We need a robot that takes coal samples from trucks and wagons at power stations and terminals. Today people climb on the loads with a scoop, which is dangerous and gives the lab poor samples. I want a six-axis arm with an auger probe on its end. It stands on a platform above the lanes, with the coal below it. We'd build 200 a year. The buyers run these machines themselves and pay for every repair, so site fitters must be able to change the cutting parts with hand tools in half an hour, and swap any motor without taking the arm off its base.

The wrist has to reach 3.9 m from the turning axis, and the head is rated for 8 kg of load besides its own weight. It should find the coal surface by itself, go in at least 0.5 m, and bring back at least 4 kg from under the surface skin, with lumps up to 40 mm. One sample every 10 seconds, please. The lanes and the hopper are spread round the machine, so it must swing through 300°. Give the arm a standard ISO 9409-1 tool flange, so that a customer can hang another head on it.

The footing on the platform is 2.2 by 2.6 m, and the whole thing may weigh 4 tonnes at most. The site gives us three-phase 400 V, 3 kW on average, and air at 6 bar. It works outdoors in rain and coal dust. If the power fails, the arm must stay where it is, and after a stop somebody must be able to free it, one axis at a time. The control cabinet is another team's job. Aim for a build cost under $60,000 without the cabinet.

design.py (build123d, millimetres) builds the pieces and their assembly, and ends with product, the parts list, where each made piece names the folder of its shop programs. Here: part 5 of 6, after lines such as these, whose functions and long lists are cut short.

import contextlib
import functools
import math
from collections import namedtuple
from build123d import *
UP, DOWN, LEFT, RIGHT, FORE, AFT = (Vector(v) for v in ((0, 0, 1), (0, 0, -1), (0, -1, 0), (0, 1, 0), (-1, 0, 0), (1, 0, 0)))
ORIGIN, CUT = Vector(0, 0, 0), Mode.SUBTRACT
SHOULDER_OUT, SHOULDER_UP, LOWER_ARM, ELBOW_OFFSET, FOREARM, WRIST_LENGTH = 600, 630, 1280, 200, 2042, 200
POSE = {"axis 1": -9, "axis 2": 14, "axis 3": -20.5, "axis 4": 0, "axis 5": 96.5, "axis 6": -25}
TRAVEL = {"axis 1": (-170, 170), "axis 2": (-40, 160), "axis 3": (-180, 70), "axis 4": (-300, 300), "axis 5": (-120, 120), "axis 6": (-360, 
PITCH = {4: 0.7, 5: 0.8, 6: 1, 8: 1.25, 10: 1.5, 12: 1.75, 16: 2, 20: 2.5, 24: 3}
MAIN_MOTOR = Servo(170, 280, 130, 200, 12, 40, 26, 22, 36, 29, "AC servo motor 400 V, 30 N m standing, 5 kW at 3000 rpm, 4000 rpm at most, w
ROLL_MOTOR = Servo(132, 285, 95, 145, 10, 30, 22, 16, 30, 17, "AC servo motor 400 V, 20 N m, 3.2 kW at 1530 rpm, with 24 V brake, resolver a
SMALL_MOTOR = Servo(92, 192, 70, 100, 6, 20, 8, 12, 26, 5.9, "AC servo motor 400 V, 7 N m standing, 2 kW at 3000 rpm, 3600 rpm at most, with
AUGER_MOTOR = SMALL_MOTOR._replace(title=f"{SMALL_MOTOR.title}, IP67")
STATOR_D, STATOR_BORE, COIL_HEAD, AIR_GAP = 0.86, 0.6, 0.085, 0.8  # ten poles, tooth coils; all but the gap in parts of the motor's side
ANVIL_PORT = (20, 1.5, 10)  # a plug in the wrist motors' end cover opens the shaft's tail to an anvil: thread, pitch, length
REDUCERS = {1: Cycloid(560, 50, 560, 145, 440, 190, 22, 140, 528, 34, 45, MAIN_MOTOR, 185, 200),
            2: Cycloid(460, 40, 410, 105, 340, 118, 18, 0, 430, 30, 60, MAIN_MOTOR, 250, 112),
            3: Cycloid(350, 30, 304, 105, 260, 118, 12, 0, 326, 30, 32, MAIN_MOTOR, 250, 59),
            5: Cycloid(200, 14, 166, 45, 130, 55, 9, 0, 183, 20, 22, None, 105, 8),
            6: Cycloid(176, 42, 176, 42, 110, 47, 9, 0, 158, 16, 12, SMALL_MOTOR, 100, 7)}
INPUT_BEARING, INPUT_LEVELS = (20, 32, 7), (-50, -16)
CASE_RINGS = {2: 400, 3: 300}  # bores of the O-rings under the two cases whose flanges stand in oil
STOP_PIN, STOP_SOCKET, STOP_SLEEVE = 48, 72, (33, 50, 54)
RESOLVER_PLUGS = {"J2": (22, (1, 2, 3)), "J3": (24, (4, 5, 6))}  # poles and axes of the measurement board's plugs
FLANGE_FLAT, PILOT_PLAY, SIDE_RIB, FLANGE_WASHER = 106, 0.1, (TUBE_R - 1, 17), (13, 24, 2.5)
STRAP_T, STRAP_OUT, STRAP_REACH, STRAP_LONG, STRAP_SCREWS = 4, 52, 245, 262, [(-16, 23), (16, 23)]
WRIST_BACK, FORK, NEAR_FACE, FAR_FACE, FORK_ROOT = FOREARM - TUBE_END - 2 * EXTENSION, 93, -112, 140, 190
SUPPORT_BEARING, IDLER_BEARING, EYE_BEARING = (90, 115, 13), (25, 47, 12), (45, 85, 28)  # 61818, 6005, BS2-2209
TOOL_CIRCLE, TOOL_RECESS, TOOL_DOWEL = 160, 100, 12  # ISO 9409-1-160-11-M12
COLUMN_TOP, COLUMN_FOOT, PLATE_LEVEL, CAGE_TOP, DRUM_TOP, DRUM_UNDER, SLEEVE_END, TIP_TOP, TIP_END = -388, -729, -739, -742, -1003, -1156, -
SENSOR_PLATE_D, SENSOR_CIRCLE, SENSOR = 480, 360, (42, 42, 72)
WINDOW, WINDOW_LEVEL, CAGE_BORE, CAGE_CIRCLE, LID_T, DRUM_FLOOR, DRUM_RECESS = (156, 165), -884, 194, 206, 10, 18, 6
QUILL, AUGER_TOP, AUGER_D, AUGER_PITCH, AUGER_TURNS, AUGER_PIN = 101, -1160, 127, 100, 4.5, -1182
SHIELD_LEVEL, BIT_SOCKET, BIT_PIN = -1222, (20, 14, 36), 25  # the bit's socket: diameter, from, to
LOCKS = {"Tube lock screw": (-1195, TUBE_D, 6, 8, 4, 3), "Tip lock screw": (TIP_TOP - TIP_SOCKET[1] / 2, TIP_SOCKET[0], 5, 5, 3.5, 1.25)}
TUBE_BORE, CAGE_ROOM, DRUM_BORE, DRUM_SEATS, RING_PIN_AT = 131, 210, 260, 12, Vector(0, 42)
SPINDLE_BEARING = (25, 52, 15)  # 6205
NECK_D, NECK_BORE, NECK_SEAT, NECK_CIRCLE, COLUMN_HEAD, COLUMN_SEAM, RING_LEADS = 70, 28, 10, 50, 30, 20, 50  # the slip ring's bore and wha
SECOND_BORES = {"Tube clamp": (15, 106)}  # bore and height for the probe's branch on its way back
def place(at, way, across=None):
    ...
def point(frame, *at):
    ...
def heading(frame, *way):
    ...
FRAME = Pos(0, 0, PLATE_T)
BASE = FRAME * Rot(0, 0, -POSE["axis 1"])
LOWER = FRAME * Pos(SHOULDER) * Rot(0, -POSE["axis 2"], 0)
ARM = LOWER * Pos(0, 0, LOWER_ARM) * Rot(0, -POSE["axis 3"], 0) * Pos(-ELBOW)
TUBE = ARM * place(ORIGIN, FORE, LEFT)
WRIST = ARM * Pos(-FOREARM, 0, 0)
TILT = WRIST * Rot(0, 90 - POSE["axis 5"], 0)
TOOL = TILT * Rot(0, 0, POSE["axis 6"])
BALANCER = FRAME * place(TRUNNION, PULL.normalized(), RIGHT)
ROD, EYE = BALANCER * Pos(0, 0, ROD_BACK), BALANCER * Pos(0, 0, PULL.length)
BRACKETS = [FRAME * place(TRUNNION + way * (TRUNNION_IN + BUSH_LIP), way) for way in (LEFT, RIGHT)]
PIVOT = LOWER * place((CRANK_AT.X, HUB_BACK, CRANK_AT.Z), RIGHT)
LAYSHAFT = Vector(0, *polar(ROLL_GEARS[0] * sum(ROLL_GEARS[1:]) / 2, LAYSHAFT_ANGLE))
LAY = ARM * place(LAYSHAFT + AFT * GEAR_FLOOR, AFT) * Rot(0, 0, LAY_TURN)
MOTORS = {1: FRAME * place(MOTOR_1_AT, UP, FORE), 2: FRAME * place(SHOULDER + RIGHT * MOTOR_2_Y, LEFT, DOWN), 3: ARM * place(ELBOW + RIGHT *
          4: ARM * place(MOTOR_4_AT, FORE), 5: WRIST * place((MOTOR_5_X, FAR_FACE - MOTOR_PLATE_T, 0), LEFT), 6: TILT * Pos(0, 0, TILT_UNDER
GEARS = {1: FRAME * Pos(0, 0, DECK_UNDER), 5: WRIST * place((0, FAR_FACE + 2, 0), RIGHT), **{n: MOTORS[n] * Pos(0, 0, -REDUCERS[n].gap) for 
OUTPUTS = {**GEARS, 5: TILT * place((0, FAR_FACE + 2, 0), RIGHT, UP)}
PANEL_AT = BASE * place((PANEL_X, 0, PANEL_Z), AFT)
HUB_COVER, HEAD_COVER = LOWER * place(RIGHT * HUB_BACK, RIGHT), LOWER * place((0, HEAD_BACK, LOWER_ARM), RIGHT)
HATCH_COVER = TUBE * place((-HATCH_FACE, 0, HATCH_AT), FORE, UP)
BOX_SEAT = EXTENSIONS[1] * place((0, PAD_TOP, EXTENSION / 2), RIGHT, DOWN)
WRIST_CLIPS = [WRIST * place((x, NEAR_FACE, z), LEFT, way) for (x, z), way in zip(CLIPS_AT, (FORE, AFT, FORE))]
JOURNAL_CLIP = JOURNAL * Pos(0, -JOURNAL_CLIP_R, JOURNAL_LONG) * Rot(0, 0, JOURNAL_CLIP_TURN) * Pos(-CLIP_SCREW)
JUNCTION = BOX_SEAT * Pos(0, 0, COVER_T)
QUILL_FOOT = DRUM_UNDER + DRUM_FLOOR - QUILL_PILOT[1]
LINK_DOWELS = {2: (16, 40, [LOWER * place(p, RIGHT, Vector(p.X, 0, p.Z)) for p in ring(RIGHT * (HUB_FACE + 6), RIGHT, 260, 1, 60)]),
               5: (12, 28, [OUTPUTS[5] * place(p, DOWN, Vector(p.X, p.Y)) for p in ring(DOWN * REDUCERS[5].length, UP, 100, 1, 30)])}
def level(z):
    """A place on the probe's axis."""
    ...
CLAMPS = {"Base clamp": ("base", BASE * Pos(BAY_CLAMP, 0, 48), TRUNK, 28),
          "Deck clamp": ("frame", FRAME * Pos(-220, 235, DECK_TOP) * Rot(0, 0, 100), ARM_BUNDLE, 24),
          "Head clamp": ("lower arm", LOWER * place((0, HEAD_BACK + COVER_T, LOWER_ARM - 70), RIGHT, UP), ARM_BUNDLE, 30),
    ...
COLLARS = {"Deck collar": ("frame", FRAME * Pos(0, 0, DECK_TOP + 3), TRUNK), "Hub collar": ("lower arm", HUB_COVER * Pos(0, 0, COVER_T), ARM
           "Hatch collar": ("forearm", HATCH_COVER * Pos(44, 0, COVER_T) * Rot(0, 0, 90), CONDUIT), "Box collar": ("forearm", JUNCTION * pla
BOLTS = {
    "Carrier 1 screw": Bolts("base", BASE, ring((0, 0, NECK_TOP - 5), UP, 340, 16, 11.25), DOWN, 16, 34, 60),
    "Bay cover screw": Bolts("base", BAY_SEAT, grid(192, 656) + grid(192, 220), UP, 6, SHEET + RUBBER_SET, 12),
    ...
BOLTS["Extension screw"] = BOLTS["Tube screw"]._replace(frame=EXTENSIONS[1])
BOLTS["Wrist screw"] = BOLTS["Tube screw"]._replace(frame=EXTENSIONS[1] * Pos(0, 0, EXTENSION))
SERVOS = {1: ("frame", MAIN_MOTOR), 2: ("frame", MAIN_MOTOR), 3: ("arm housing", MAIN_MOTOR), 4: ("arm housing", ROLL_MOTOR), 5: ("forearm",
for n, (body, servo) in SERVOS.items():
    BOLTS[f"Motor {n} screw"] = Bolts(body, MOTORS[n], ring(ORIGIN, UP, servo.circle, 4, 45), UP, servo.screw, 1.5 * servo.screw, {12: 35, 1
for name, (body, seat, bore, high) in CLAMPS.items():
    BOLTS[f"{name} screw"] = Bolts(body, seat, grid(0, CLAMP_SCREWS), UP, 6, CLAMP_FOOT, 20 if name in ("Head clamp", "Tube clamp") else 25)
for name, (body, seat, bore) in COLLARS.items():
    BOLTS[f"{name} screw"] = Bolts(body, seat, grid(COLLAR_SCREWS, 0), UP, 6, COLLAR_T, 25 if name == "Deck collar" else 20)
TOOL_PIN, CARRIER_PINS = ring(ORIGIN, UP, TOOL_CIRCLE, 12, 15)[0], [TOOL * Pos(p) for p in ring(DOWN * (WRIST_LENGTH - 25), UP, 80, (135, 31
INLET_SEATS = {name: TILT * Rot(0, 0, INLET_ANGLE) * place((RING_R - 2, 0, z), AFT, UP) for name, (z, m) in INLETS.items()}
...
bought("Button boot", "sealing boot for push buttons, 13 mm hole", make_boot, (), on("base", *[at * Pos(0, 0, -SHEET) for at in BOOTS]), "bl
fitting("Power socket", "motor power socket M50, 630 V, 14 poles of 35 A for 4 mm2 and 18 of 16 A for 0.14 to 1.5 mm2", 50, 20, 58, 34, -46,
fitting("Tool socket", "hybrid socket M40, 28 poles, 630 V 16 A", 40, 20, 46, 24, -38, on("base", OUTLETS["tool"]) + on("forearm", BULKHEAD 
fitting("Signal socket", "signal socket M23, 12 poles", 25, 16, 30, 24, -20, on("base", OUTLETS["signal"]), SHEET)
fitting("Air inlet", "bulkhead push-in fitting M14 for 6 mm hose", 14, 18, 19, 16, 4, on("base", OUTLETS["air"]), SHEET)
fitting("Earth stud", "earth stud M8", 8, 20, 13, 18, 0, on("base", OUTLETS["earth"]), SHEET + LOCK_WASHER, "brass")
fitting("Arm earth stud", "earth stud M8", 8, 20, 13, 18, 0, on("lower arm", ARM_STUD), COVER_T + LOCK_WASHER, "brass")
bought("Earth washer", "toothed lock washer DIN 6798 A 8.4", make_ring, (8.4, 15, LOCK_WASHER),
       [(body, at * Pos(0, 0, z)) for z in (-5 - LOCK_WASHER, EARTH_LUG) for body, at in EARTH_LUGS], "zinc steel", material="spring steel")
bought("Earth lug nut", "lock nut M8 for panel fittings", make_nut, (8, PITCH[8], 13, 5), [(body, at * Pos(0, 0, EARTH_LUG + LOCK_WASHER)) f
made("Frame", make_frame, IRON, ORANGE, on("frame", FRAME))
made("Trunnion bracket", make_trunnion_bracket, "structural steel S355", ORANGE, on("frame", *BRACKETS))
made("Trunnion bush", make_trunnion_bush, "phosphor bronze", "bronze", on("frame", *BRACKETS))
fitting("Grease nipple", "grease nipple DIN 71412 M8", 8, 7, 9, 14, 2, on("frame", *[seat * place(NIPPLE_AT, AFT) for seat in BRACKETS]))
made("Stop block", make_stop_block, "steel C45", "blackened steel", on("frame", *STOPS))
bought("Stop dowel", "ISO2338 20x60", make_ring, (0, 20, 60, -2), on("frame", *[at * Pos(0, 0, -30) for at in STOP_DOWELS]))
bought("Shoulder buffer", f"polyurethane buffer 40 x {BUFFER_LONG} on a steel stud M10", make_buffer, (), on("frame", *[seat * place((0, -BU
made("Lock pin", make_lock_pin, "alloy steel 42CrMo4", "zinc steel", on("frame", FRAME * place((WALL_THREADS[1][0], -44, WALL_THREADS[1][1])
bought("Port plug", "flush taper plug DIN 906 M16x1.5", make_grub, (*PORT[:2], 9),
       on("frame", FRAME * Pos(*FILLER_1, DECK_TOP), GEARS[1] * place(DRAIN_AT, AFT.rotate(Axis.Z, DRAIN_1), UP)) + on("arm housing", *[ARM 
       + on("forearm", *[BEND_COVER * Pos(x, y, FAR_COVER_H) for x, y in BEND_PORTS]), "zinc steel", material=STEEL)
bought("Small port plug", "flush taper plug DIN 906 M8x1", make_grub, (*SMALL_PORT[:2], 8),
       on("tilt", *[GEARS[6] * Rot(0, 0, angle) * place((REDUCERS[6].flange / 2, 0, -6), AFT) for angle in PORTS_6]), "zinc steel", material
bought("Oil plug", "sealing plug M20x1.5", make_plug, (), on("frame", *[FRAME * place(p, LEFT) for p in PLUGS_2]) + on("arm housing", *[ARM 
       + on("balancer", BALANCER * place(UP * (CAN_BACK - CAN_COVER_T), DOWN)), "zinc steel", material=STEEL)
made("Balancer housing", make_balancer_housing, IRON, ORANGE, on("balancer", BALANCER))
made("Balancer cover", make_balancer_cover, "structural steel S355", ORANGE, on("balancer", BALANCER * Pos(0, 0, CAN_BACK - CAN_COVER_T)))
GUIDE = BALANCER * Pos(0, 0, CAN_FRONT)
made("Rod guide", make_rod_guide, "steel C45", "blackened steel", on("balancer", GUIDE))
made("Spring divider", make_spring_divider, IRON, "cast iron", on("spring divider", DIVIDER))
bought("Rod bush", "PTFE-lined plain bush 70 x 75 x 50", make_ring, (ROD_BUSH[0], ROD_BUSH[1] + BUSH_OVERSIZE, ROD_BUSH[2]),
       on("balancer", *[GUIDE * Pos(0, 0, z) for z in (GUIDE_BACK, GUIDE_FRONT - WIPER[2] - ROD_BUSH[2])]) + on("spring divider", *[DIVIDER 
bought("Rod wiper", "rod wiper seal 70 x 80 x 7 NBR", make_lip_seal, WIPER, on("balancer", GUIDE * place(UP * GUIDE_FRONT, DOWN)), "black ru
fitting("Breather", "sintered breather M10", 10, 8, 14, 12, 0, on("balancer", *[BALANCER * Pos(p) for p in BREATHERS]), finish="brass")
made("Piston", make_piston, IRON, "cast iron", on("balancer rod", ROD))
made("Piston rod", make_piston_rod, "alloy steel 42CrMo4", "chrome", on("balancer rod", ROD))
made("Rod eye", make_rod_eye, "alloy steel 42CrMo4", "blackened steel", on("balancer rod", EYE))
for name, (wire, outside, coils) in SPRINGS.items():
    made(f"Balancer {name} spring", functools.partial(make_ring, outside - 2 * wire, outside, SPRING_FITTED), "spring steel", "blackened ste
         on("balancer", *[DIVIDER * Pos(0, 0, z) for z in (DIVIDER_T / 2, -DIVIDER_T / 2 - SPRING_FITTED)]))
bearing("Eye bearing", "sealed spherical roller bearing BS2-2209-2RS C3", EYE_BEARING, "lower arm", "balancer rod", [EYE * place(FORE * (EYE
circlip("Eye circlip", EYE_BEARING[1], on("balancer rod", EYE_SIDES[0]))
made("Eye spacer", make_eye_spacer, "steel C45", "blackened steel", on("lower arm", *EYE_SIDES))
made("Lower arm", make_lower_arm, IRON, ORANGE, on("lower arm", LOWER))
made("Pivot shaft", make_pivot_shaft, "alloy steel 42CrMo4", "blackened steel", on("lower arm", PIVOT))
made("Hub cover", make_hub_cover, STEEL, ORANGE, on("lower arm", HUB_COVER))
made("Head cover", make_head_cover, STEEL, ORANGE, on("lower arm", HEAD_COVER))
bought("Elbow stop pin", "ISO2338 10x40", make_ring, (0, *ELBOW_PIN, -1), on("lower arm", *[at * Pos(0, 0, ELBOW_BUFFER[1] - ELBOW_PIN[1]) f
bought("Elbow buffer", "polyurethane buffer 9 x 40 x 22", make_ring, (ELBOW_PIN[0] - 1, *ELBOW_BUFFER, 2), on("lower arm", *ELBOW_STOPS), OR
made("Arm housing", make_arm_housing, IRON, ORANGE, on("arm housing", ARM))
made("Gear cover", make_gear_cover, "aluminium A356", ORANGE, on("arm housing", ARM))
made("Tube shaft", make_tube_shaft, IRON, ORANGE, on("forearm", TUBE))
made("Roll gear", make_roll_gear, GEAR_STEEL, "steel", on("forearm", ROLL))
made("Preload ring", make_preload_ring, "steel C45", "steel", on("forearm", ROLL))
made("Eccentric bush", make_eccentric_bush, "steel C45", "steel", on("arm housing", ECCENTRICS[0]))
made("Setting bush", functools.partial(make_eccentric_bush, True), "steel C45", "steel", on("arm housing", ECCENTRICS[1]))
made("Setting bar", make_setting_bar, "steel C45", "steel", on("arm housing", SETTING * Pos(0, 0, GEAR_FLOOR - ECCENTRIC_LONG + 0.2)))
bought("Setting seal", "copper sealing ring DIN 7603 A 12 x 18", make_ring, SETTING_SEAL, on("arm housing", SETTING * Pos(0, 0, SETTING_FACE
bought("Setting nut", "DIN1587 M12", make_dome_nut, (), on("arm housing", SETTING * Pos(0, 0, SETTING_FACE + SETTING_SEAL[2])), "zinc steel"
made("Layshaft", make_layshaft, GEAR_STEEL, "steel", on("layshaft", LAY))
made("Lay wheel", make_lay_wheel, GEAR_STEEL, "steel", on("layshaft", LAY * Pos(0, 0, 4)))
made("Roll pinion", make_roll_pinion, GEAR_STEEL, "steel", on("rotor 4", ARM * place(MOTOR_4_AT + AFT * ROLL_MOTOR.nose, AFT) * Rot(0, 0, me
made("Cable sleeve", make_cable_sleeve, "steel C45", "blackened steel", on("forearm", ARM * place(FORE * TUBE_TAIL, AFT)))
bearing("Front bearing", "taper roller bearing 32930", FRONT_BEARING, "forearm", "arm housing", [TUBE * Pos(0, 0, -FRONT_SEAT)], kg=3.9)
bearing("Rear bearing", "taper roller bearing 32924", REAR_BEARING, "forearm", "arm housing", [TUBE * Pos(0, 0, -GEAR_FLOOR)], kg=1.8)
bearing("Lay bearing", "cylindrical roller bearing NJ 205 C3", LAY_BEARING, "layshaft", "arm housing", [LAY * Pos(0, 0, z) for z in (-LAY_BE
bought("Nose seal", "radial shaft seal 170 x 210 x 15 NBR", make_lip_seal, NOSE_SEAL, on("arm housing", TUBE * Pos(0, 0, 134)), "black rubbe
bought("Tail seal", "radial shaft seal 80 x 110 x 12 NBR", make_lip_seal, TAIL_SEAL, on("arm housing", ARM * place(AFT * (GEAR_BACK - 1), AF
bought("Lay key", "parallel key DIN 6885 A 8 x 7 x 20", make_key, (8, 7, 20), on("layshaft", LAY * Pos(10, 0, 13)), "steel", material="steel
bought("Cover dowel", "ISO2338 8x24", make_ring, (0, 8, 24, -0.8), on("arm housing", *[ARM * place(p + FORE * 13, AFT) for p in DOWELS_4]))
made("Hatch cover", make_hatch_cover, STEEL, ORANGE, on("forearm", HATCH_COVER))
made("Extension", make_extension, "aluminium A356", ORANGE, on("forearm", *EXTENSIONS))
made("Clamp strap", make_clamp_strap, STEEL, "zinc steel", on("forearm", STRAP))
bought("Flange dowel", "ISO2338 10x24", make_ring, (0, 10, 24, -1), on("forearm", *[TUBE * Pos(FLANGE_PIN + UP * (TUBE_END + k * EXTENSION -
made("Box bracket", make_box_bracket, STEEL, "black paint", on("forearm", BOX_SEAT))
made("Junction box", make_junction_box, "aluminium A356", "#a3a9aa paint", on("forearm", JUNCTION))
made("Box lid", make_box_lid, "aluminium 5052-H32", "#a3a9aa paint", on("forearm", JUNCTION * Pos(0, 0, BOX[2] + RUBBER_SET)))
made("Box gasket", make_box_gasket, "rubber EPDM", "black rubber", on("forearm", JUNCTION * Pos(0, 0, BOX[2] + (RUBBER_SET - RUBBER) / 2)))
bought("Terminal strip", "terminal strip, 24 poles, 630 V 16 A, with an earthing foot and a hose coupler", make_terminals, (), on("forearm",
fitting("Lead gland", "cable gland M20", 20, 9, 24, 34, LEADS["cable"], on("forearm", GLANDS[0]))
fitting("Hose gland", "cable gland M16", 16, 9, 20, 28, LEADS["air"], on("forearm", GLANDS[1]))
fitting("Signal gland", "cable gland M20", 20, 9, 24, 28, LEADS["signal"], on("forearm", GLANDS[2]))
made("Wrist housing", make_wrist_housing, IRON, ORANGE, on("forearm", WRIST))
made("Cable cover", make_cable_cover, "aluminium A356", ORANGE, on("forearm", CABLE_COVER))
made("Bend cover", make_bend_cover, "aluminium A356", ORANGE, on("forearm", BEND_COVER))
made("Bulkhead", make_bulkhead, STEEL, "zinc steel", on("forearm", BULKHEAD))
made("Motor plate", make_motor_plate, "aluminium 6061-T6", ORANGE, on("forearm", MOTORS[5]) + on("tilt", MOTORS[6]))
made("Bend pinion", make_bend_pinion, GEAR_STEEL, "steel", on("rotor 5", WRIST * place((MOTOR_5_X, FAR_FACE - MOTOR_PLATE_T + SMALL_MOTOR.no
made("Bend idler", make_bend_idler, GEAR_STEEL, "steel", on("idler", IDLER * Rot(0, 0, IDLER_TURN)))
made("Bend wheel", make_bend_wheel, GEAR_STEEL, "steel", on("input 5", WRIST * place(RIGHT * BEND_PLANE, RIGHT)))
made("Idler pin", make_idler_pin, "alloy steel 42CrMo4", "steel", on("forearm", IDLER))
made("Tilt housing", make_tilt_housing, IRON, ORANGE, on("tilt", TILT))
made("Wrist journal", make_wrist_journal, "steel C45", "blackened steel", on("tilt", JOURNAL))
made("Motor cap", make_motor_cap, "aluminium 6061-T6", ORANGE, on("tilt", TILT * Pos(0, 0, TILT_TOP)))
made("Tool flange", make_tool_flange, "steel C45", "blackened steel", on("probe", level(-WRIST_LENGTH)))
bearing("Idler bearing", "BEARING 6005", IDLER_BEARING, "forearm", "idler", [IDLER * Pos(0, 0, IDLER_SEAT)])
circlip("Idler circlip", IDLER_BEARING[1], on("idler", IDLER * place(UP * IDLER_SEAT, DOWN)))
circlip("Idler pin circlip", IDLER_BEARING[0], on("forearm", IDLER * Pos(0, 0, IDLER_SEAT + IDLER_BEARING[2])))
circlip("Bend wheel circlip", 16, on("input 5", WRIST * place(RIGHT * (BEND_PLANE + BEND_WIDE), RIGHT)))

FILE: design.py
bearing("Support bearing", "ball bearing 61818-2RS", SUPPORT_BEARING, "tilt", "forearm", [WRIST * place(RIGHT * NEAR_FACE, RIGHT)], kg=0.28)
bought("Wrist clip", f"cable clip {CLIP_BORE} mm", make_clip, (), on("forearm", *WRIST_CLIPS) + on("tilt", JOURNAL_CLIP), "black plastic", material="PA6")
bought("Tool dowel", "ISO2338 12x24", make_ring, (0, TOOL_DOWEL, 24, -1.2), on("probe", level(-WRIST_LENGTH - 11) * Pos(TOOL_PIN)))
bought("Carrier dowel", "ISO2338 8x20", make_ring, (0, 8, 20, -0.8), on("probe", *[at * Pos(0, 0, -10) for at in CARRIER_PINS]))

for name, make, z in (("Probe adapter", make_probe_adapter, -WRIST_LENGTH), ("Column head", make_column_head, COLUMN_TOP), ("Probe column", make_probe_column, COLUMN_TOP),
                      ("Column flange", make_column_flange, COLUMN_FOOT), ("Sensor plate", make_sensor_plate, CAGE_TOP),
                      ("Window housing", make_window_housing, CAGE_TOP), ("Drum lid", make_drum_lid, DRUM_TOP), ("Drum", make_drum, DRUM_UNDER), ("Quill", make_quill, QUILL_FOOT),
                      ("Tube sleeve", make_tube_sleeve, DRUM_UNDER + DRUM_RECESS), ("Sampling tube", make_sampling_tube, TIP_TOP)):
    made(name, make, STAINLESS, "stainless steel", on("probe", level(z)))
made("Cutting tip", make_cutting_tip, "stainless steel 420", "stainless steel", on("probe", level(TIP_TOP)))
made("Spindle", make_spindle, "stainless steel 420", "stainless steel", on("auger", level(QUILL_FOOT)))
made("Spindle spacer", make_spindle_spacer, "steel C45", "steel", on("auger", level(QUILL_FOOT + SPINDLE_BEARING[2])))
made("Auger shaft", make_auger_shaft, STAINLESS, "stainless steel", on("auger", level(AUGER_TOP)))
bought("Auger flight", f"left-hand screw flighting {AUGER_D} x 28, pitch {AUGER_PITCH}, 3 mm", make_flight, (), on("auger", level(TIP_END + 38)), "stainless steel", material=STAINLESS)
made("Auger shield", make_auger_shield, STAINLESS, "stainless steel", on("auger", level(SHIELD_LEVEL)))
bought("Auger bit", f"two-wing carbide-tipped auger bit {AUGER_D}, left-hand, socket {BIT_SOCKET[0]}", make_bit, (), on("auger", level(TIP_END)), "steel", material="alloy steel 42CrMo4")
bought("Auger pin", "spring pin ISO 8752 8 x 36", make_ring, (5, 8, 36, -0.5), on("auger", TOOL * place((-18, 0, AUGER_PIN), AFT), TOOL * place((0, -18, TIP_END + BIT_PIN), RIGHT)),
       "stainless steel", material="stainless spring steel 301")
for name, (z, joint, m, length, dog, dog_long) in LOCKS.items():
    bought(name, f"dog-point set screw DIN 915 M{m} x {length}", make_grub, (m, PITCH[m], length, dog, dog_long),
           on("probe", *[TOOL * place(way * (joint / 2 + length - dog_long) + UP * z, way, UP) for way in LOCK_WAYS]), "stainless steel", material=STAINLESS)
bought("Spindle key", "parallel key DIN 6885 A 6 x 6 x 28", make_key, (6, 6, 28), on("auger", level(QUILL_FOOT + QUILL + 52) * Pos(6.5, 0, 0)), "steel", material="steel C45")
bought("Spindle nut", "self-locking nut GUK M25x1.5", make_lock_nut, (25, 1.5, 38, 10.5), on("auger", level(QUILL_FOOT + QUILL)), "blackened steel", material="steel C45")
bought("Spindle seal", "radial shaft seal 32 x 47 x 7 NBR", make_lip_seal, (32, 47, 7), on("probe", level(DRUM_UNDER + DRUM_RECESS + 1)), "black rubber", material="rubber NBR")
bearing("Spindle bearing", "BEARING 6205", SPINDLE_BEARING, "auger", "probe", [level(QUILL_FOOT + z) for z in (0, QUILL - SPINDLE_BEARING[2])])
PLANETARY = "planetary gearbox 142, 10:1, 120 N m, hollow keyed output"
bought("Planetary case", PLANETARY, make_planetary_case, (), on("probe", level(DRUM_TOP)), "#2b3340 paint", kg=12)
bought("Planetary carrier", PLANETARY, make_planetary_carrier, (), on("auger", level(DRUM_TOP)), "steel", kg=12)
bought("Planetary sun", PLANETARY, make_planetary_sun, (), on("rotor 7", level(DRUM_TOP)), "steel", kg=12)
SENSORS = [level(CAGE_TOP) * Rot(0, 0, 90 * k) * Pos(SENSOR_CIRCLE / 2, 0, 0) for k in range(4)]
bought("Distance sensor", "ultrasonic sensor 24 V 1 W, 4-20 mA, 2 m, IP67, with terminal chamber", make_sensor, (), on("probe", *SENSORS), "#19c595 plastic", grams=115)
LEAD_GROMMETS = [TOOL * Rot(0, 0, 90 * k) * place((109, 0, SENSOR_LEAD), AFT) for k in range(4)]
bought("Lead grommet", "grommet for 4 mm cable, hole 8, wall 4", make_grommet, (4, 8, 4), on("probe", *LEAD_GROMMETS), "black rubber", material="rubber")
bought("Hose grommet", "grommet for 6 mm hose, hole 14, wall 10", make_grommet, (6, 14, LID_T), on("probe", TOOL * Pos(AIR_WAY)), "black rubber", material="rubber")
fitting("Knocker", "pneumatic knocker 6 bar, exhausting through its M12 nozzle", 12, 14, 26, 58, 4, on("probe", TOOL * Pos(KNOCKER)), finish="aluminium")
SLIP_RING = "through-bore slip ring 132 x 70, 8 ways of 630 V 10 A and 13 screened signal ways, with one air passage"
bought("Slip ring housing", SLIP_RING, make_ring_stator, (), on("tilt", TILT), "stainless steel", kg=5.5)
bought("Slip ring rotor", SLIP_RING, make_ring_rotor, (), on("probe", TOOL), "aluminium", kg=5.5)

bought("Ring pin", "ISO2338 6x16", make_ring, (0, 6, 16, -0.6), on("probe", level(COLUMN_TOP - 8) * Pos(RING_PIN_AT)))
made("Torque arm", make_torque_arm, STEEL, "blackened steel", on("tilt", ARM_SEAT))
bought("Neck pin", "ISO2338 8x20", make_ring, (0, 8, 20, -0.8), on("probe", *[level(COLUMN_TOP - NECK_SEAT - 8) * Pos(p) for p in NECK_PINS]))
fitting("Probe socket", "power socket M23, 8 poles, 630 V 28 A", 20, 9, 23, 30, -18, on("tilt", INLET_SEATS["cable"]))
fitting("Probe signal socket", "signal socket M12, 17 poles", 12, 9, 17, 30, -10, on("tilt", INLET_SEATS["signal"]))
fitting("Air coupling", "quick coupling M12 for 6 mm hose", 12, 9, 17, 30, -10, on("tilt", INLET_SEATS["air"]))
PROBE_PLUGS = {name: seat * Pos(0, 0, 30) for name, seat in INLET_SEATS.items()}
bought("Probe plug", "angled power plug M23, 8 poles", make_elbow_plug, (24, PLUG_LENGTHS["cable"]), on("tilt", PROBE_PLUGS["cable"]), "nickel", grams=180)
bought("Probe signal plug", "angled signal plug M12, 17 poles", make_elbow_plug, (16, PLUG_LENGTHS["signal"]), on("tilt", PROBE_PLUGS["signal"]), "nickel", grams=70)
bought("Air plug", "angled coupling plug for 6 mm hose", make_elbow_plug, (16, PLUG_LENGTHS["air"]), on("tilt", PROBE_PLUGS["air"]), "brass", grams=90)

MOTOR_NAMES = {MAIN_MOTOR: "Main motor", ROLL_MOTOR: "Roll motor", SMALL_MOTOR: "Small motor", AUGER_MOTOR: "Auger motor"}
for servo, size in MOTOR_NAMES.items():
    fitted = [n for n in SERVOS if SERVOS[n][1] == servo]
    fixed = lambda *heights: [(SERVOS[n][0], MOTORS[n] * Pos(0, 0, z)) for z in heights for n in fitted]
    bought(f"{size} housing", servo.title, make_motor_housing, (servo,), fixed(0), ORANGE, kg=servo.kg)
    bought(f"{size} stator", servo.title, make_motor_stator, (servo,), fixed(0), "copper", kg=servo.kg)
    bought(f"{size} rotor", servo.title, make_motor_rotor, (servo,), [(f"rotor {n}", MOTORS[n]) for n in fitted], "steel", kg=servo.kg)
    bought(f"{size} bearing", servo.title, make_ring, (servo.shaft + 0.06, servo.shaft + round(servo.side / 6), 16), fixed(4, 0.6 * servo.length), "steel", kg=servo.kg)
    bought(f"{size} brake", servo.title, make_ring, (servo.shaft + 1, round(STATOR_D * servo.side), 0.24 * servo.length - 18), fixed(0.6 * servo.length + 16), "blackened steel", kg=servo.kg)
    bought(f"{size} resolver", servo.title, make_ring, (servo.shaft + 1, 0.44 * servo.side, 16), fixed(0.84 * servo.length), "brass", kg=servo.kg)
bought("Anvil plug", "flush taper plug DIN 906 M20x1.5", make_grub, ANVIL_PORT, [(SERVOS[n][0], MOTORS[n] * Pos(0, 0, SMALL_MOTOR.length)) for n in (5, 6)], "zinc steel", material=STEEL)
bought("Main motor seal", "ORING 125x3", make_o_ring, (125, 3), [(SERVOS[n][0], MOTORS[n] * Pos(0, 0, -5)) for n in (1, 2, 3)])
for n, bore in CASE_RINGS.items():
    bought(f"Case {n} O-ring", f"ORING {bore}x3", make_o_ring, (bore, 3), on(SERVOS[n][0], GEARS[n] * Pos(0, 0, -1.15)))
bought("Roll motor seal", "ORING 90x3", make_o_ring, (90, 3), on("arm housing", MOTORS[4] * Pos(0, 0, -5)))

CARRIERS = {1: "base", 2: "lower arm", 3: "lower arm", 5: "tilt", 6: "probe"}
for n, gear in REDUCERS.items():
    title, body, depths = f"cycloidal reducer {gear.flange}, {gear.ratio}:1, with main bearings{' and input bearings' * (n == 5)}", SERVOS[n][0], reducer_levels(gear)
    bore = gear.carrier + 2 * gear.race
    bought(f"Reducer {n} case", title, make_reducer_case, (n,), on(body, GEARS[n]), ORANGE if n in (1, 2, 6) else "blackened steel", kg=gear.kg)
    bought(f"Reducer {n} carrier", title, make_reducer_carrier, (n,), on(CARRIERS[n], OUTPUTS[n]), ORANGE if n == 1 else "steel", kg=gear.kg)
    bought(f"Reducer {n} cranks", title, make_reducer_cranks, (n,), on(CARRIERS[n], OUTPUTS[n]), "blackened steel", kg=gear.kg)
    bought(f"Reducer {n} bearing", title, make_ring, (gear.carrier + 0.06, bore, depths[0] - depths[1]), on(body, *[GEARS[n] * Pos(0, 0, z) for z in (depths[1], depths[2] - depths[0] + depths[1])]), "steel", kg=gear.kg)
    bought(f"Reducer {n} seal", title, make_lip_seal, (gear.carrier, bore, depths[3] - depths[4]), on(body, GEARS[n] * place(UP * depths[3], DOWN)), "black rubber", material="rubber NBR", kg=gear.kg)
    bought(f"Reducer {n} pinion", title, make_reducer_pinion, (n,), on("input 5" if n == 5 else f"rotor {n}", MOTORS[1] * Pos(0, 0, -gear.gap) if n == 1 else GEARS[n]), "steel", kg=gear.kg)
    if n == 5:
        bought("Reducer 5 input bearing", title, make_ring, (INPUT_BEARING[0] + 0.06, *INPUT_BEARING[1:]), on(CARRIERS[n], *[OUTPUTS[n] * Pos(0, 0, z) for z in INPUT_LEVELS]), "steel", kg=gear.kg)
for n, (d, long, places) in LINK_DOWELS.items():  # the shank of axis 2's pin stands in the lower arm, and that of axis 5's in the carrier
    bought(f"Link {n} dowel", f"hardened diamond pin {d} x {long}{' with collar' * (n == 2)}, shank m6, head g6", make_diamond_pin, (d, long, n == 2),
           on(CARRIERS[n], *[at * Rot(180 * (n == 2), 0, 0) * Pos(0, 0, -long / 2) for at in places]), "steel", material="bearing steel 100Cr6")

for name, (body, seat, bore, high) in CLAMPS.items():
    bundles = [(bore, high), *([SECOND_BORES[name]] if name in SECOND_BORES else [])]
    bought(name, "split cable clamp " + " and ".join(f"{d} mm, {z} high" for d, z in bundles), make_block_clamp, bundles, on(body, seat), "black plastic", material="PA6")
for name, (body, seat, bore) in COLLARS.items():
    bought(name, f"split flange cable clamp {bore} mm", make_collar, (bore,), on(body, seat), "black plastic", material="PA6")
for name, b in BOLTS.items():
    painted = name in ("Case 2 screw", "Motor 2 screw", "Can cover screw", "Bracket screw", "Tube screw", "Extension screw")
    bought(name, f"ISO4762 M{b.m}x{b.length}", make_cap_screw, (b.m, b.length), on(b.body, *[b.frame * place(p + b.way * (b.grip + b.washer), b.way) for p in b.points]),
           ORANGE if painted else "stainless steel" if b.body == "probe" and name not in ("Flange screw", "Neck screw") else "blackened steel")
    if b.washer:
        bought(f"{name} washer", f"ISO7089 M{b.m}", make_ring, FLANGE_WASHER, on(b.body, *[b.frame * place(p + b.way * b.grip, b.way) for p in b.points]), ORANGE if painted else "blackened steel")


def resolver_nets(n):
    """A resolver's three pairs and its screen."""
    return ["R+", "R-", f"SIN{n}+", "REF", f"COS{n}+", "REF", "GND"] if n < 7 else [f"{wave}7{pole}" for wave in ("R", "SIN", "COS") for pole in "+-"] + ["SCREEN"]


def resolver_pins(n):
    """Their pins in the measurement board's plug."""
    poles, axes = next(plug for plug in RESOLVER_PLUGS.values() if n in plug[1])
    k, row = axes.index(n), poles // 2
    return [3 * k + pair + side for pair in (1, 2, 3) for side in (0, row)] + [(10, 11, 10 + row)[k]]


def copies(name):
    part = PARTS[name]
    return [at * Part(part.make(*part.sizes).wrapped) for body, at in part.places]


if __name__ == "__main__":
    assembly = Compound(children=[
        *copies("Floor plate"),  # Floor plate
        *copies("Base"),  # Base
        *copies("Bay cover"),  # Bay cover
        *copies("Bay gasket"),  # Bay gasket
        *copies("Connector panel"),  # Connector panel
        *copies("Panel gasket"),  # Panel gasket
        *copies("Panel spacer"),  # Panel spacer
        *copies("Measurement board"),  # Measurement board
        *copies("Brake board"),  # Brake board
        *copies("Button guard"),  # Button guard
        *copies("Sync foot"),  # Sync foot
        *copies("Sync post"),  # Sync post
        *copies("Stop pin"),  # Stop pin
        *copies("Cable liner"),  # Cable liner
        *copies("Liner O-ring"),  # Liner O-ring
        *copies("Liner seal"),  # Liner seal
        *copies("Stop sleeve"),  # Stop sleeve
        *copies("Stud"),  # Stud
        *copies("Stud washer"),  # Stud washer
        *copies("Stud nut"),  # Stud nut
        *copies("Guide pin"),  # Guide pin
        *copies("Standoff"),  # Standoff
        *copies("Button boot"),  # Button boot
        *copies("Power socket"),  # Power socket
        *copies("Power socket nut"),  # Power socket nut
        *copies("Tool socket"),  # Tool socket
        *copies("Tool socket nut"),  # Tool socket nut
        *copies("Signal socket"),  # Signal socket
        *copies("Signal socket nut"),  # Signal socket nut
        *copies("Air inlet"),  # Air inlet
        *copies("Air inlet nut"),  # Air inlet nut
        *copies("Earth stud"),  # Earth stud
        *copies("Earth stud nut"),  # Earth stud nut
        *copies("Arm earth stud"),  # Arm earth stud
        *copies("Arm earth stud nut"),  # Arm earth stud nut
        *copies("Earth washer"),  # Earth washer
        *copies("Earth lug nut"),  # Earth lug nut
        *copies("Frame"),  # Frame
        *copies("Trunnion bracket"),  # Trunnion bracket
        *copies("Trunnion bush"),  # Trunnion bush
        *copies("Grease nipple"),  # Grease nipple
        *copies("Stop block"),  # Stop block
        *copies("Stop dowel"),  # Stop dowel
        *copies("Shoulder buffer"),  # Shoulder buffer
        *copies("Lock pin"),  # Lock pin
        *copies("Port plug"),  # Port plug
        *copies("Small port plug"),  # Small port plug
        *copies("Oil plug"),  # Oil plug
        *copies("Balancer housing"),  # Balancer housing
        *copies("Balancer cover"),  # Balancer cover
        *copies("Rod guide"),  # Rod guide
        *copies("Spring divider"),  # Spring divider
        *copies("Rod bush"),  # Rod bush
        *copies("Rod wiper"),  # Rod wiper
        *copies("Breather"),  # Breather
        *copies("Piston"),  # Piston
        *copies("Piston rod"),  # Piston rod
        *copies("Rod eye"),  # Rod eye
        *copies("Balancer outer spring"),  # Balancer outer spring
        *copies("Balancer inner spring"),  # Balancer inner spring
        *copies("Eye bearing inner"),  # Eye bearing inner
        *copies("Eye bearing outer"),  # Eye bearing outer
        *copies("Eye circlip"),  # Eye circlip
        *copies("Eye spacer"),  # Eye spacer
        *copies("Lower arm"),  # Lower arm
        *copies("Pivot shaft"),  # Pivot shaft
        *copies("Hub cover"),  # Hub cover
        *copies("Head cover"),  # Head cover
        *copies("Elbow stop pin"),  # Elbow stop pin
        *copies("Elbow buffer"),  # Elbow buffer
        *copies("Arm housing"),  # Arm housing
        *copies("Gear cover"),  # Gear cover
        *copies("Tube shaft"),  # Tube shaft
        *copies("Roll gear"),  # Roll gear
        *copies("Preload ring"),  # Preload ring
        *copies("Eccentric bush"),  # Eccentric bush
        *copies("Setting bush"),  # Setting bush
        *copies("Setting bar"),  # Setting bar
        *copies("Setting seal"),  # Setting seal
        *copies("Setting nut"),  # Setting nut
        *copies("Layshaft"),  # Layshaft
        *copies("Lay wheel"),  # Lay wheel
        *copies("Roll pinion"),  # Roll pinion
        *copies("Cable sleeve"),  # Cable sleeve
        *copies("Front bearing inner"),  # Front bearing inner
        *copies("Front bearing outer"),  # Front bearing outer
        *copies("Rear bearing inner"),  # Rear bearing inner
        *copies("Rear bearing outer"),  # Rear bearing outer
        *copies("Lay bearing inner"),  # Lay bearing inner
        *copies("Lay bearing outer"),  # Lay bearing outer
        *copies("Nose seal"),  # Nose seal
        *copies("Tail seal"),  # Tail seal
        *copies("Lay key"),  # Lay key
        *copies("Cover dowel"),  # Cover dowel
        *copies("Hatch cover"),  # Hatch cover
        *copies("Extension"),  # Extension
        *copies("Clamp strap"),  # Clamp strap
        *copies("Flange dowel"),  # Flange dowel
        *copies("Box bracket"),  # Box bracket
        *copies("Junction box"),  # Junction box
        *copies("Box lid"),  # Box lid
        *copies("Box gasket"),  # Box gasket
        *copies("Terminal strip"),  # Terminal strip
        *copies("Lead gland"),  # Lead gland
        *copies("Hose gland"),  # Hose gland
        *copies("Signal gland"),  # Signal gland
        *copies("Wrist housing"),  # Wrist housing
        *copies("Cable cover"),  # Cable cover
        *copies("Bend cover"),  # Bend cover
        *copies("Bulkhead"),  # Bulkhead
        *copies("Motor plate"),  # Motor plate
        *copies("Bend pinion"),  # Bend pinion
        *copies("Bend idler"),  # Bend idler
        *copies("Bend wheel"),  # Bend wheel
        *copies("Idler pin"),  # Idler pin
        *copies("Tilt housing"),  # Tilt housing
        *copies("Wrist journal"),  # Wrist journal
        *copies("Motor cap"),  # Motor cap
        *copies("Tool flange"),  # Tool flange
        *copies("Idler bearing inner"),  # Idler bearing inner
        *copies("Idler bearing outer"),  # Idler bearing outer
        *copies("Idler circlip"),  # Idler circlip
        *copies("Idler pin circlip"),  # Idler pin circlip
        *copies("Bend wheel circlip"),  # Bend wheel circlip
        *copies("Support bearing inner"),  # Support bearing inner
        *copies("Support bearing outer"),  # Support bearing outer
        *copies("Wrist clip"),  # Wrist clip
        *copies("Tool dowel"),  # Tool dowel
        *copies("Carrier dowel"),  # Carrier dowel
        *copies("Probe adapter"),  # Probe adapter
        *copies("Column head"),  # Column head
        *copies("Probe column"),  # Probe column
        *copies("Column flange"),  # Column flange
        *copies("Sensor plate"),  # Sensor plate
        *copies("Window housing"),  # Window housing
        *copies("Drum lid"),  # Drum lid
        *copies("Drum"),  # Drum
        *copies("Quill"),  # Quill
        *copies("Tube sleeve"),  # Tube sleeve
        *copies("Sampling tube"),  # Sampling tube
        *copies("Cutting tip"),  # Cutting tip
        *copies("Spindle"),  # Spindle
        *copies("Spindle spacer"),  # Spindle spacer
        *copies("Auger shaft"),  # Auger shaft
        *copies("Auger flight"),  # Auger flight
        *copies("Auger shield"),  # Auger shield
        *copies("Auger bit"),  # Auger bit
        *copies("Auger pin"),  # Auger pin
        *copies("Tube lock screw"),  # Tube lock screw
        *copies("Tip lock screw"),  # Tip lock screw
        *copies("Spindle key"),  # Spindle key
        *copies("Spindle nut"),  # Spindle nut
        *copies("Spindle seal"),  # Spindle seal
        *copies("Spindle bearing inner"),  # Spindle bearing inner
        *copies("Spindle bearing outer"),  # Spindle bearing outer
        *copies("Planetary case"),  # Planetary case
        *copies("Planetary carrier"),  # Planetary carrier
        *copies("Planetary sun"),  # Planetary sun
        *copies("Distance sensor"),  # Distance sensor
        *copies("Lead grommet"),  # Lead grommet
        *copies("Hose grommet"),  # Hose grommet
        *copies("Knocker"),  # Knocker
        *copies("Slip ring housing"),  # Slip ring housing
        *copies("Slip ring rotor"),  # Slip ring rotor
        *copies("Ring pin"),  # Ring pin
        *copies("Torque arm"),  # Torque arm
        *copies("Neck pin"),  # Neck pin
        *copies("Probe socket"),  # Probe socket
        *copies("Probe signal socket"),  # Probe signal socket
        *copies("Air coupling"),  # Air coupling
        *copies("Probe plug"),  # Probe plug
        *copies("Probe signal plug"),  # Probe signal plug
        *copies("Air plug"),  # Air plug
        *copies("Main motor housing"),  # Main motor housing
        *copies("Main motor stator"),  # Main motor stator
        *copies("Main motor rotor"),  # Main motor rotor
        *copies("Main motor bearing"),  # Main motor bearing
        *copies("Main motor brake"),  # Main motor brake
        *copies("Main motor resolver"),  # Main motor resolver
        *copies("Roll motor housing"),  # Roll motor housing
        *copies("Roll motor stator"),  # Roll motor stator
        *copies("Roll motor rotor"),  # Roll motor rotor
        *copies("Roll motor bearing"),  # Roll motor bearing
        *copies("Roll motor brake"),  # Roll motor brake
        *copies("Roll motor resolver"),  # Roll motor resolver
        *copies("Small motor housing"),  # Small motor housing
        *copies("Small motor stator"),  # Small motor stator
        *copies("Small motor rotor"),  # Small motor rotor

        *copies("Small motor bearing"),  # Small motor bearing
        *copies("Small motor brake"),  # Small motor brake
        *copies("Small motor resolver"),  # Small motor resolver
        *copies("Auger motor housing"),  # Auger motor housing
        *copies("Auger motor stator"),  # Auger motor stator
        *copies("Auger motor rotor"),  # Auger motor rotor
        *copies("Auger motor bearing"),  # Auger motor bearing
        *copies("Auger motor brake"),  # Auger motor brake
        *copies("Auger motor resolver"),  # Auger motor resolver
        *copies("Anvil plug"),  # Anvil plug
        *copies("Main motor seal"),  # Main motor seal
        *copies("Case 2 O-ring"),  # Case 2 O-ring
        *copies("Case 3 O-ring"),  # Case 3 O-ring
        *copies("Roll motor seal"),  # Roll motor seal
        *copies("Reducer 1 case"),  # Reducer 1 case
        *copies("Reducer 1 carrier"),  # Reducer 1 carrier
        *copies("Reducer 1 cranks"),  # Reducer 1 cranks
        *copies("Reducer 1 bearing"),  # Reducer 1 bearing
        *copies("Reducer 1 seal"),  # Reducer 1 seal
        *copies("Reducer 1 pinion"),  # Reducer 1 pinion
        *copies("Reducer 2 case"),  # Reducer 2 case
        *copies("Reducer 2 carrier"),  # Reducer 2 carrier
        *copies("Reducer 2 cranks"),  # Reducer 2 cranks
        *copies("Reducer 2 bearing"),  # Reducer 2 bearing
        *copies("Reducer 2 seal"),  # Reducer 2 seal
        *copies("Reducer 2 pinion"),  # Reducer 2 pinion
        *copies("Reducer 3 case"),  # Reducer 3 case
        *copies("Reducer 3 carrier"),  # Reducer 3 carrier
        *copies("Reducer 3 cranks"),  # Reducer 3 cranks
        *copies("Reducer 3 bearing"),  # Reducer 3 bearing
        *copies("Reducer 3 seal"),  # Reducer 3 seal
        *copies("Reducer 3 pinion"),  # Reducer 3 pinion
        *copies("Reducer 5 case"),  # Reducer 5 case
        *copies("Reducer 5 carrier"),  # Reducer 5 carrier
        *copies("Reducer 5 cranks"),  # Reducer 5 cranks
        *copies("Reducer 5 bearing"),  # Reducer 5 bearing
        *copies("Reducer 5 seal"),  # Reducer 5 seal
        *copies("Reducer 5 pinion"),  # Reducer 5 pinion
        *copies("Reducer 5 input bearing"),  # Reducer 5 input bearing
        *copies("Reducer 6 case"),  # Reducer 6 case
        *copies("Reducer 6 carrier"),  # Reducer 6 carrier
        *copies("Reducer 6 cranks"),  # Reducer 6 cranks
        *copies("Reducer 6 bearing"),  # Reducer 6 bearing
        *copies("Reducer 6 seal"),  # Reducer 6 seal
        *copies("Reducer 6 pinion"),  # Reducer 6 pinion
        *copies("Link 2 dowel"),  # Link 2 dowel
        *copies("Link 5 dowel"),  # Link 5 dowel
        *copies("Base clamp"),  # Base clamp
        *copies("Deck clamp"),  # Deck clamp
        *copies("Head clamp"),  # Head clamp
        *copies("Elbow clamp"),  # Elbow clamp
        *copies("Nose clamp"),  # Nose clamp
        *copies("Tail clamp"),  # Tail clamp
        *copies("Tube clamp"),  # Tube clamp
        *copies("Conduit clamp"),  # Conduit clamp
        *copies("Loop clamp"),  # Loop clamp
        *copies("Deck collar"),  # Deck collar
        *copies("Hub collar"),  # Hub collar
        *copies("Hatch collar"),  # Hatch collar
        *copies("Box collar"),  # Box collar
        *copies("Carrier 1 screw"),  # Carrier 1 screw
        *copies("Bay cover screw"),  # Bay cover screw
        *copies("Panel screw"),  # Panel screw
        *copies("Board screw"),  # Board screw
        *copies("Guard screw"),  # Guard screw
        *copies("Foot screw"),  # Foot screw
        *copies("Sync foot screw"),  # Sync foot screw
        *copies("Sync post screw"),  # Sync post screw
        *copies("Case 1 screw"),  # Case 1 screw
        *copies("Case 2 screw"),  # Case 2 screw
        *copies("Stop screw"),  # Stop screw
        *copies("Bracket screw"),  # Bracket screw
        *copies("Can cover screw"),  # Can cover screw
        *copies("Guide screw"),  # Guide screw
        *copies("Piston screw"),  # Piston screw
        *copies("Carrier 2 screw"),  # Carrier 2 screw
        *copies("Carrier 3 screw"),  # Carrier 3 screw
        *copies("Pivot screw"),  # Pivot screw
        *copies("Hub cover screw"),  # Hub cover screw
        *copies("Head cover screw"),  # Head cover screw
        *copies("Case 3 screw"),  # Case 3 screw
        *copies("Gear cover screw"),  # Gear cover screw
        *copies("Roll gear screw"),  # Roll gear screw
        *copies("Tube screw"),  # Tube screw
        *copies("Tube screw washer"),  # Tube screw washer
        *copies("Strap screw"),  # Strap screw
        *copies("Hatch screw"),  # Hatch screw
        *copies("Wrist clip screw"),  # Wrist clip screw
        *copies("Box screw"),  # Box screw
        *copies("Box lid screw"),  # Box lid screw
        *copies("Terminal screw"),  # Terminal screw
        *copies("Bulkhead screw"),  # Bulkhead screw
        *copies("Blanking screw"),  # Blanking screw
        *copies("Case 5 screw"),  # Case 5 screw
        *copies("Motor plate screw"),  # Motor plate screw
        *copies("Cable cover screw"),  # Cable cover screw
        *copies("Bend cover screw"),  # Bend cover screw
        *copies("Carrier 5 screw"),  # Carrier 5 screw
        *copies("Journal screw"),  # Journal screw
        *copies("Journal clip screw"),  # Journal clip screw
        *copies("Cap screw"),  # Cap screw
        *copies("Case 6 screw"),  # Case 6 screw
        *copies("Arm top screw"),  # Arm top screw
        *copies("Arm foot screw"),  # Arm foot screw
        *copies("Flange screw"),  # Flange screw
        *copies("Tool screw"),  # Tool screw
        *copies("Neck screw"),  # Neck screw
        *copies("Column screw"),  # Column screw
        *copies("Cage screw"),  # Cage screw
        *copies("Sensor screw"),  # Sensor screw
        *copies("Gearbox screw"),  # Gearbox screw
        *copies("Drum screw"),  # Drum screw
        *copies("Quill screw"),  # Quill screw
        *copies("Sleeve screw"),  # Sleeve screw
        *copies("Extension screw"),  # Extension screw
        *copies("Extension screw washer"),  # Extension screw washer
        *copies("Wrist screw"),  # Wrist screw
        *copies("Wrist screw washer"),  # Wrist screw washer
        *copies("Motor 1 screw"),  # Motor 1 screw
        *copies("Motor 2 screw"),  # Motor 2 screw
        *copies("Motor 3 screw"),  # Motor 3 screw
        *copies("Motor 4 screw"),  # Motor 4 screw
        *copies("Motor 5 screw"),  # Motor 5 screw
        *copies("Motor 6 screw"),  # Motor 6 screw
        *copies("Motor 7 screw"),  # Motor 7 screw
        *copies("Base clamp screw"),  # Base clamp screw
        *copies("Deck clamp screw"),  # Deck clamp screw
        *copies("Head clamp screw"),  # Head clamp screw
        *copies("Elbow clamp screw"),  # Elbow clamp screw
        *copies("Nose clamp screw"),  # Nose clamp screw
        *copies("Tail clamp screw"),  # Tail clamp screw
        *copies("Tube clamp screw"),  # Tube clamp screw
        *copies("Conduit clamp screw"),  # Conduit clamp screw
        *copies("Loop clamp screw"),  # Loop clamp screw
        *copies("Deck collar screw"),  # Deck collar screw
        *copies("Hub collar screw"),  # Hub collar screw
        *copies("Hatch collar screw"),  # Hatch collar screw
        *copies("Box collar screw"),  # Box collar screw
    ])

    # ------------------------------------------------------------ Product
    def every(*names):
        return [f"{name}-{k + 1}" for name in names for k in range(len(PARTS[name].places))]

    def heft(name):
        """A part's volume, as so much steel."""
        return PARTS[name].make(*PARTS[name].sizes).volume * (0.15 if name.endswith("seal") else 0.35 if name.endswith("housing") or name == "Planetary case" else 1)

    def entry(name):
        """A piece's line in the product, with the threads that a catalogue doesn't give."""
        part, threads = PARTS[name], []
        for f in part.make(*part.sizes).features:
            if f["kind"] == "thread" and ("bought" in part.entry or f["m"] >= 24):
                threads += [{"male": False, "d": f["m"], "pitch": f["pitch"], "from": p, "to": p - f["way"] * f["depth"]} for p in f["points"]]
            elif f["kind"] in ("screw thread", "nut thread") and not part.entry.get("bought", "").startswith("ISO"):
                threads.append({"male": f["kind"] == "screw thread", "d": f["m"], "pitch": f["pitch"], "from": UP * f["start"], "to": UP * f["end"]})
        line = {**part.entry, **({"threads": threads} if threads else {})}
        if "kg" in line:  # the parts of a unit share its catalogue mass
            unit = [other for other in PARTS if PARTS[other].entry.get("bought") == line["bought"]]
            line["grams"] = round(1000 * line.pop("kg") * heft(name) / sum(heft(other) * len(PARTS[other].places) for other in unit) * min(len(PARTS[other].places) for other in unit))
        return line

    def hinge(name, on_body, moves, frame, way=UP, at=ORIGIN):
        travel = {"range": [end - POSE[name] for end in TRAVEL[name]]} if name in TRAVEL else {}
        return {"name": name, "type": "hinge", "on": on_body, "moves": moves, "at": point(frame, at), "axis": heading(frame, way), **travel}

    def motor_part(n, part):
        fitted = [k for k in SERVOS if SERVOS[k][1] == SERVOS[n][1]]
        return every(f"{MOTOR_NAMES[SERVOS[n][1]]} {part}")[fitted.index(n)::len(fitted)]

    PINIONS = {**{n: f"Reducer {n} pinion-1" for n in (1, 2, 3, 6)}, 4: "Roll pinion-1", 5: "Bend pinion-1", 7: "Planetary sun-1"}

    def put(what, frame=None, way=UP, travel=0, *then):
        """A step of the order: copies, all copies of a piece, or a group, and the way that they come from."""
        names = [n for w in ([what] if isinstance(what, str) else what) for n in (every(w) if w in PARTS else [w])]
        if then:
            return {"put": names, "path": [heading(frame, move) * move.length for move in (way * travel, *then)]}
        return {"put": names, **({"from": heading(frame, way), "travel": travel} if frame else {})}

    def screw(name):
        return put(name, BOLTS[name].frame, BOLTS[name].way, BOLTS[name].length + (240 if name == "Carrier 2 screw" else 40))

    def one_by_one(name):
        """Screws that stand round a tube or a motor."""
        return [put(copy, BOLTS[name].frame, BOLTS[name].way, BOLTS[name].length + 5) for copy in every(*[f"{name} washer"] * bool(BOLTS[name].washer), name)]

    def each(name, *numbers, travel=30):
        """Copies that go in along their own axes."""
        return [put(f"{name}-{k}", at, UP, travel) for k, (body, at) in enumerate(PARTS[name].places, 1) if k in numbers or not numbers]

    def group(name, *steps):
        return {"group": name, "steps": list(steps)}

    def rings(name, k=1):
        return [f"{name} inner-{k}", f"{name} outer-{k}"]

    def reducer(n, way, travel):
        whole = [f"Reducer {n} {part}" for part in ("case", "carrier", "cranks", "bearing", "seal", *["pinion", "input bearing"] * (n == 5))]
        if n == 6:
            return [put(whole, GEARS[n], way, travel)]
        liner = [group("liner", put("Cable liner"), put("Liner O-ring", LINER, DOWN, 160))] * (n == 1)
        seal = [put("@liner" if liner else f"Case {n} O-ring", GEARS[n], UP, 200)] * (n < 4)
        dowels = [put(f"Link {n} dowel", GEARS[n], DOWN, 40)] * (n == 5)
        return [group(f"reducer {n}", put(whole), *liner, *seal, *dowels), put(f"@reducer {n}", GEARS[n], way, travel)]

    def motor(n):
        """A motor with its seal or plate and its pinion, made ready on the bench."""
        rotor, pinion = motor_part(n, "rotor"), put(PINIONS[n], MOTORS[n], DOWN, 60)
        rest = [copy for part in ("housing", "stator", "bearing", "brake", "resolver") for copy in motor_part(n, part)]
        more = [put(motor_part(n, "seal"), MOTORS[n], DOWN, 100)] if n < 5 else [put(f"Motor plate-{n - 4}", MOTORS[n], DOWN, 50), *one_by_one(f"Motor {n} screw")] if n < 7 else []
        plug = each("Anvil plug", n - 4) if n in (5, 6) else []
        if n == 5:
            return group(f"motor {n}", put(rest + rotor), *more, pinion, *plug)
        return group(f"motor {n}", group(f"shaft {n}", put(rotor), pinion), put([*rest, f"@shaft {n}"]), *more, *plug)

    def clamped(*names):
        return [step for name in names for step in (put(name, {**CLAMPS, **COLLARS}[name][1], UP, 50), screw(f"{name} screw"))]

    def panel_fitting(name, k=1, washer=0):
        seat = PARTS[name].places[k - 1][1]
        return put(f"{name}-{k}", seat, UP, 50), *[put(f"Earth washer-{washer}", seat, DOWN, 40)] * bool(washer), put(f"{name} nut-{k}", seat, DOWN, 40)

    order = [
        put("Floor plate"), put("Stud", BASE, UP, 60), put("Guide pin", BASE, UP, 60),
        group("turntable", put("Frame"), put("Liner seal", FRAME, DOWN, 40), *reducer(1, DOWN, 60), screw("Case 1 screw"), *each("Port plug", 1, 2),
              put("Base", BASE, DOWN, 120), screw("Carrier 1 screw")),
        put("@turntable", BASE, UP, 200), *[put(copy, BASE, UP, 165) for copy in every("Stud washer", "Stud nut")],
        group("stop", put("Stop pin"), put("Stop sleeve", BASE, UP, 60)), put("@stop", BASE, UP, STOP_SOCKET + 1, RIGHT * 200),
        group("sync", put("Sync foot"), put("Sync post", BASE, UP, 30), screw("Sync post screw")), put("@sync", BASE, LEFT, 120), screw("Sync foot screw"), screw("Foot screw"),
        motor(1), put("@motor 1", MOTORS[1], UP, 120), screw("Motor 1 screw"),
        *reducer(2, DOWN, 120), screw("Case 2 screw"), put("Stop dowel", FRAME, RIGHT, 50), put("Stop block", FRAME, RIGHT, 50), screw("Stop screw"), *each("Shoulder buffer"),
        group("lower arm", put("Lower arm"), put("Link 2 dowel", LOWER, LEFT, 40)), put("@lower arm", LOWER, RIGHT, 100),
        screw("Carrier 2 screw"), put("Elbow stop pin", LOWER, LEFT, 60), put("Elbow buffer", LOWER, LEFT, 40),
        motor(2), put("@motor 2", MOTORS[2], UP, 130), screw("Motor 2 screw"), put(["Oil plug-1", "Oil plug-2"], FRAME, LEFT, 40), put("Lock pin", FRAME, LEFT, 40),
        group("balancer", put("Balancer housing"), *each("Breather"),
              group("guide", put("Rod guide"), put("Rod bush-1", GUIDE, DOWN, 60), put("Rod bush-2", GUIDE, UP, 70), put("Rod wiper", GUIDE, UP, 20)), put("@guide", GUIDE, UP, 200), screw("Guide screw"),
              put(["Balancer outer spring-1", "Balancer inner spring-1"], BALANCER, DOWN, 1000),
              group("divider", put("Spring divider"), *each("Rod bush", 3, 4, travel=60)), put("@divider", BALANCER, DOWN, 600),
              put(["Balancer outer spring-2", "Balancer inner spring-2"], BALANCER, DOWN, 600),
              group("piston", put("Piston rod"), put("Piston", ROD, DOWN, 40), screw("Piston screw")), put("@piston", BALANCER, DOWN, 1120),
              put("Balancer cover", BALANCER, DOWN, 40), screw("Can cover screw"),
              group("eye", put("Rod eye"), put(rings("Eye bearing"), EYE, AFT, 60), *each("Eye circlip"), *each("Eye spacer")), put("@eye", EYE, UP, 80),
              *[step for k, seat in enumerate(BRACKETS, 1) for step in (group(f"bracket {k}", put(f"Trunnion bracket-{k}"), put(f"Trunnion bush-{k}", seat, DOWN, 70)), put(f"@bracket {k}", seat, UP, 80))]),
        # A jack in the cover's thread holds the rod out until the pivot shaft is in; the springs go in at their fitted length
        put("@balancer", BALANCER, DOWN, 800), screw("Bracket screw"), *each("Grease nipple"), put("Pivot shaft", PIVOT, UP, 280), screw("Pivot screw"), put("Oil plug-5", BALANCER, DOWN, 40),

        group("upper arm", put("Arm housing"), *reducer(3, DOWN, 120), screw("Case 3 screw"),
              put(rings("Front bearing"), ARM, FORE, 90), put("Nose seal", ARM, FORE, 40), put("Tube shaft", ARM, FORE, 540), put(rings("Rear bearing"), ARM, AFT, 120),
              put("Preload ring", ARM, AFT, 70), group("eccentric", put("Eccentric bush"), put("Setting bar", ARM, AFT, 30)), put("@eccentric", ARM, AFT, 120),
              group("layshaft", put("Layshaft"), put("Lay key", LAY, AFT, 30), put("Lay wheel", LAY, DOWN, 60), put(rings("Lay bearing"), LAY, DOWN, 40), put(rings("Lay bearing", 2), LAY, UP, 40)),
              group("roll gears", put("@layshaft"), put("Roll gear", ARM, -LAYSHAFT, 80)), put("@roll gears", ARM, AFT, 160),
              screw("Roll gear screw"), put("Cable sleeve", ARM, AFT, 70), put("Cover dowel", ARM, AFT, 40),
              group("gear cover", put("Gear cover"), put("Setting bush", ARM, FORE, 100)), put("@gear cover", ARM, AFT, 110), screw("Gear cover screw"),
              *each("Setting seal"), *each("Setting nut"),
              put("Tail seal", ARM, AFT, 40), put(["Oil plug-3", "Oil plug-4"], ARM, AFT, 40), *each("Port plug", 3, 4, 5, 6),
              motor(4), put("@motor 4", ARM, FORE, 30, LEFT * 16, FORE * 34, LEFT * 200), *one_by_one("Motor 4 screw")),
        put("@upper arm", ARM, LEFT, 150), screw("Carrier 3 screw"),
        group("head cover", put("Head cover"), *panel_fitting("Arm earth stud", washer=2)), put("@head cover", HEAD_COVER, UP, 40), screw("Head cover screw"),
        motor(3), put("@motor 3", MOTORS[3], UP, 320), screw("Motor 3 screw"),
        *each("Flange dowel", 1), put("Extension-1", TUBE, UP, 50), *one_by_one("Tube screw"),
        *each("Flange dowel", 2), put("Extension-2", TUBE, UP, 50), *one_by_one("Extension screw"), *each("Flange dowel", 3),
        group("wrist", put("Wrist housing"), screw("Blanking screw"),
              group("tilt", put("Tilt housing"), motor(6), put("@motor 6", TILT, DOWN, 240), *reducer(6, DOWN, 50), screw("Case 6 screw"), *each("Small port plug"),
                    group("flange", put("Tool flange"), put("Carrier dowel", TOOL, UP, 30), put("Tool dowel", TOOL, DOWN, 40)), put("@flange", TOOL, DOWN, 40), screw("Flange screw")),
              put("@tilt", WRIST, FORE, 260), *reducer(5, UP, 90), screw("Case 5 screw"), screw("Carrier 5 screw"),
              # A sleeve over the journal's collar presses on the bearing's outer ring
              group("journal", put("Wrist journal"), put(rings("Support bearing"), WRIST, RIGHT, 40)), put("@journal", WRIST, LEFT, 50), screw("Journal screw"),
              motor(5), put("@motor 5", WRIST, RIGHT, 250), screw("Motor plate screw"), put("Idler pin", WRIST, RIGHT, 60), put("Bend wheel", WRIST, RIGHT, 40), *each("Bend wheel circlip"),
              group("idler", put("Bend idler"), put(rings("Idler bearing"), WRIST, LEFT, 30), *each("Idler circlip")), put("@idler", WRIST, RIGHT, 40), *each("Idler pin circlip"),
              put("Bend cover", WRIST, RIGHT, 60), screw("Bend cover screw"), *each("Port plug", 7, 8),
              group("bulkhead", put("Bulkhead"), *panel_fitting("Tool socket", 2)), put("@bulkhead", WRIST, AFT, 70), screw("Bulkhead screw"),
              put("Wrist clip", WRIST, LEFT, 40), screw("Wrist clip screw"), screw("Journal clip screw"),
              put("Motor cap", TILT, UP, 60), screw("Cap screw"), put("Cable cover", WRIST, LEFT, 60), screw("Cable cover screw")),
        put("Box bracket", BOX_SEAT, UP, 40),
        group("junction box", put("Junction box"), put(["Lead gland", "Hose gland", "Signal gland"], JUNCTION, FORE, 40), put("Terminal strip", JUNCTION, UP, 120), screw("Terminal screw")),
        put("@junction box", JUNCTION, UP, 60), screw("Box screw"),
        group("panel", put("Connector panel"), put("Standoff", PANEL_AT, UP, 30), put("Button boot", PANEL_AT, UP, 30), put("Button guard", PANEL_AT, UP, 30), screw("Guard screw"),
              *[step for name in ("Power socket", "Tool socket", "Signal socket", "Air inlet") for step in panel_fitting(name)], *panel_fitting("Earth stud", washer=1),
              put(["Measurement board", "Brake board"], PANEL_AT, DOWN, 40), screw("Board screw")),
        put("Panel gasket", PANEL_AT, UP, 20), put("Panel spacer", PANEL_AT, UP, 20), put("@panel", PANEL_AT, UP, 80), screw("Panel screw"),
        # The arm's harness is laid now, and only then clamped and covered; the tube clamp is closed round it outside the forearm's mouth, and pushed in on its strap
        *[put(copy, BASE, FORE, 60, UP * 200) for copy in ("Earth washer-3", "Earth lug nut-1")], *each("Earth washer", 4), *each("Earth lug nut", 2),
        *[put(copy, BASE, UP, 50, AFT * 60, UP * 150) for copy in every("Base clamp", "Base clamp screw")], *clamped("Deck collar", "Deck clamp"),
        put("Hub cover", HUB_COVER, UP, 2, LEFT * 160), screw("Hub cover screw"), *clamped("Hub collar", "Head clamp"),
        group("strap", put("Clamp strap"), *clamped("Tube clamp")), put("@strap", TUBE, UP, STRAP_LONG + 20), screw("Strap screw"),
        put("Hatch cover", HATCH_COVER, UP, 40), screw("Hatch screw"), *clamped("Elbow clamp", "Nose clamp", "Tail clamp", "Hatch collar", "Loop clamp", "Conduit clamp", "Box collar"),
        put("@wrist", TUBE, UP, 100), *one_by_one("Wrist screw"),
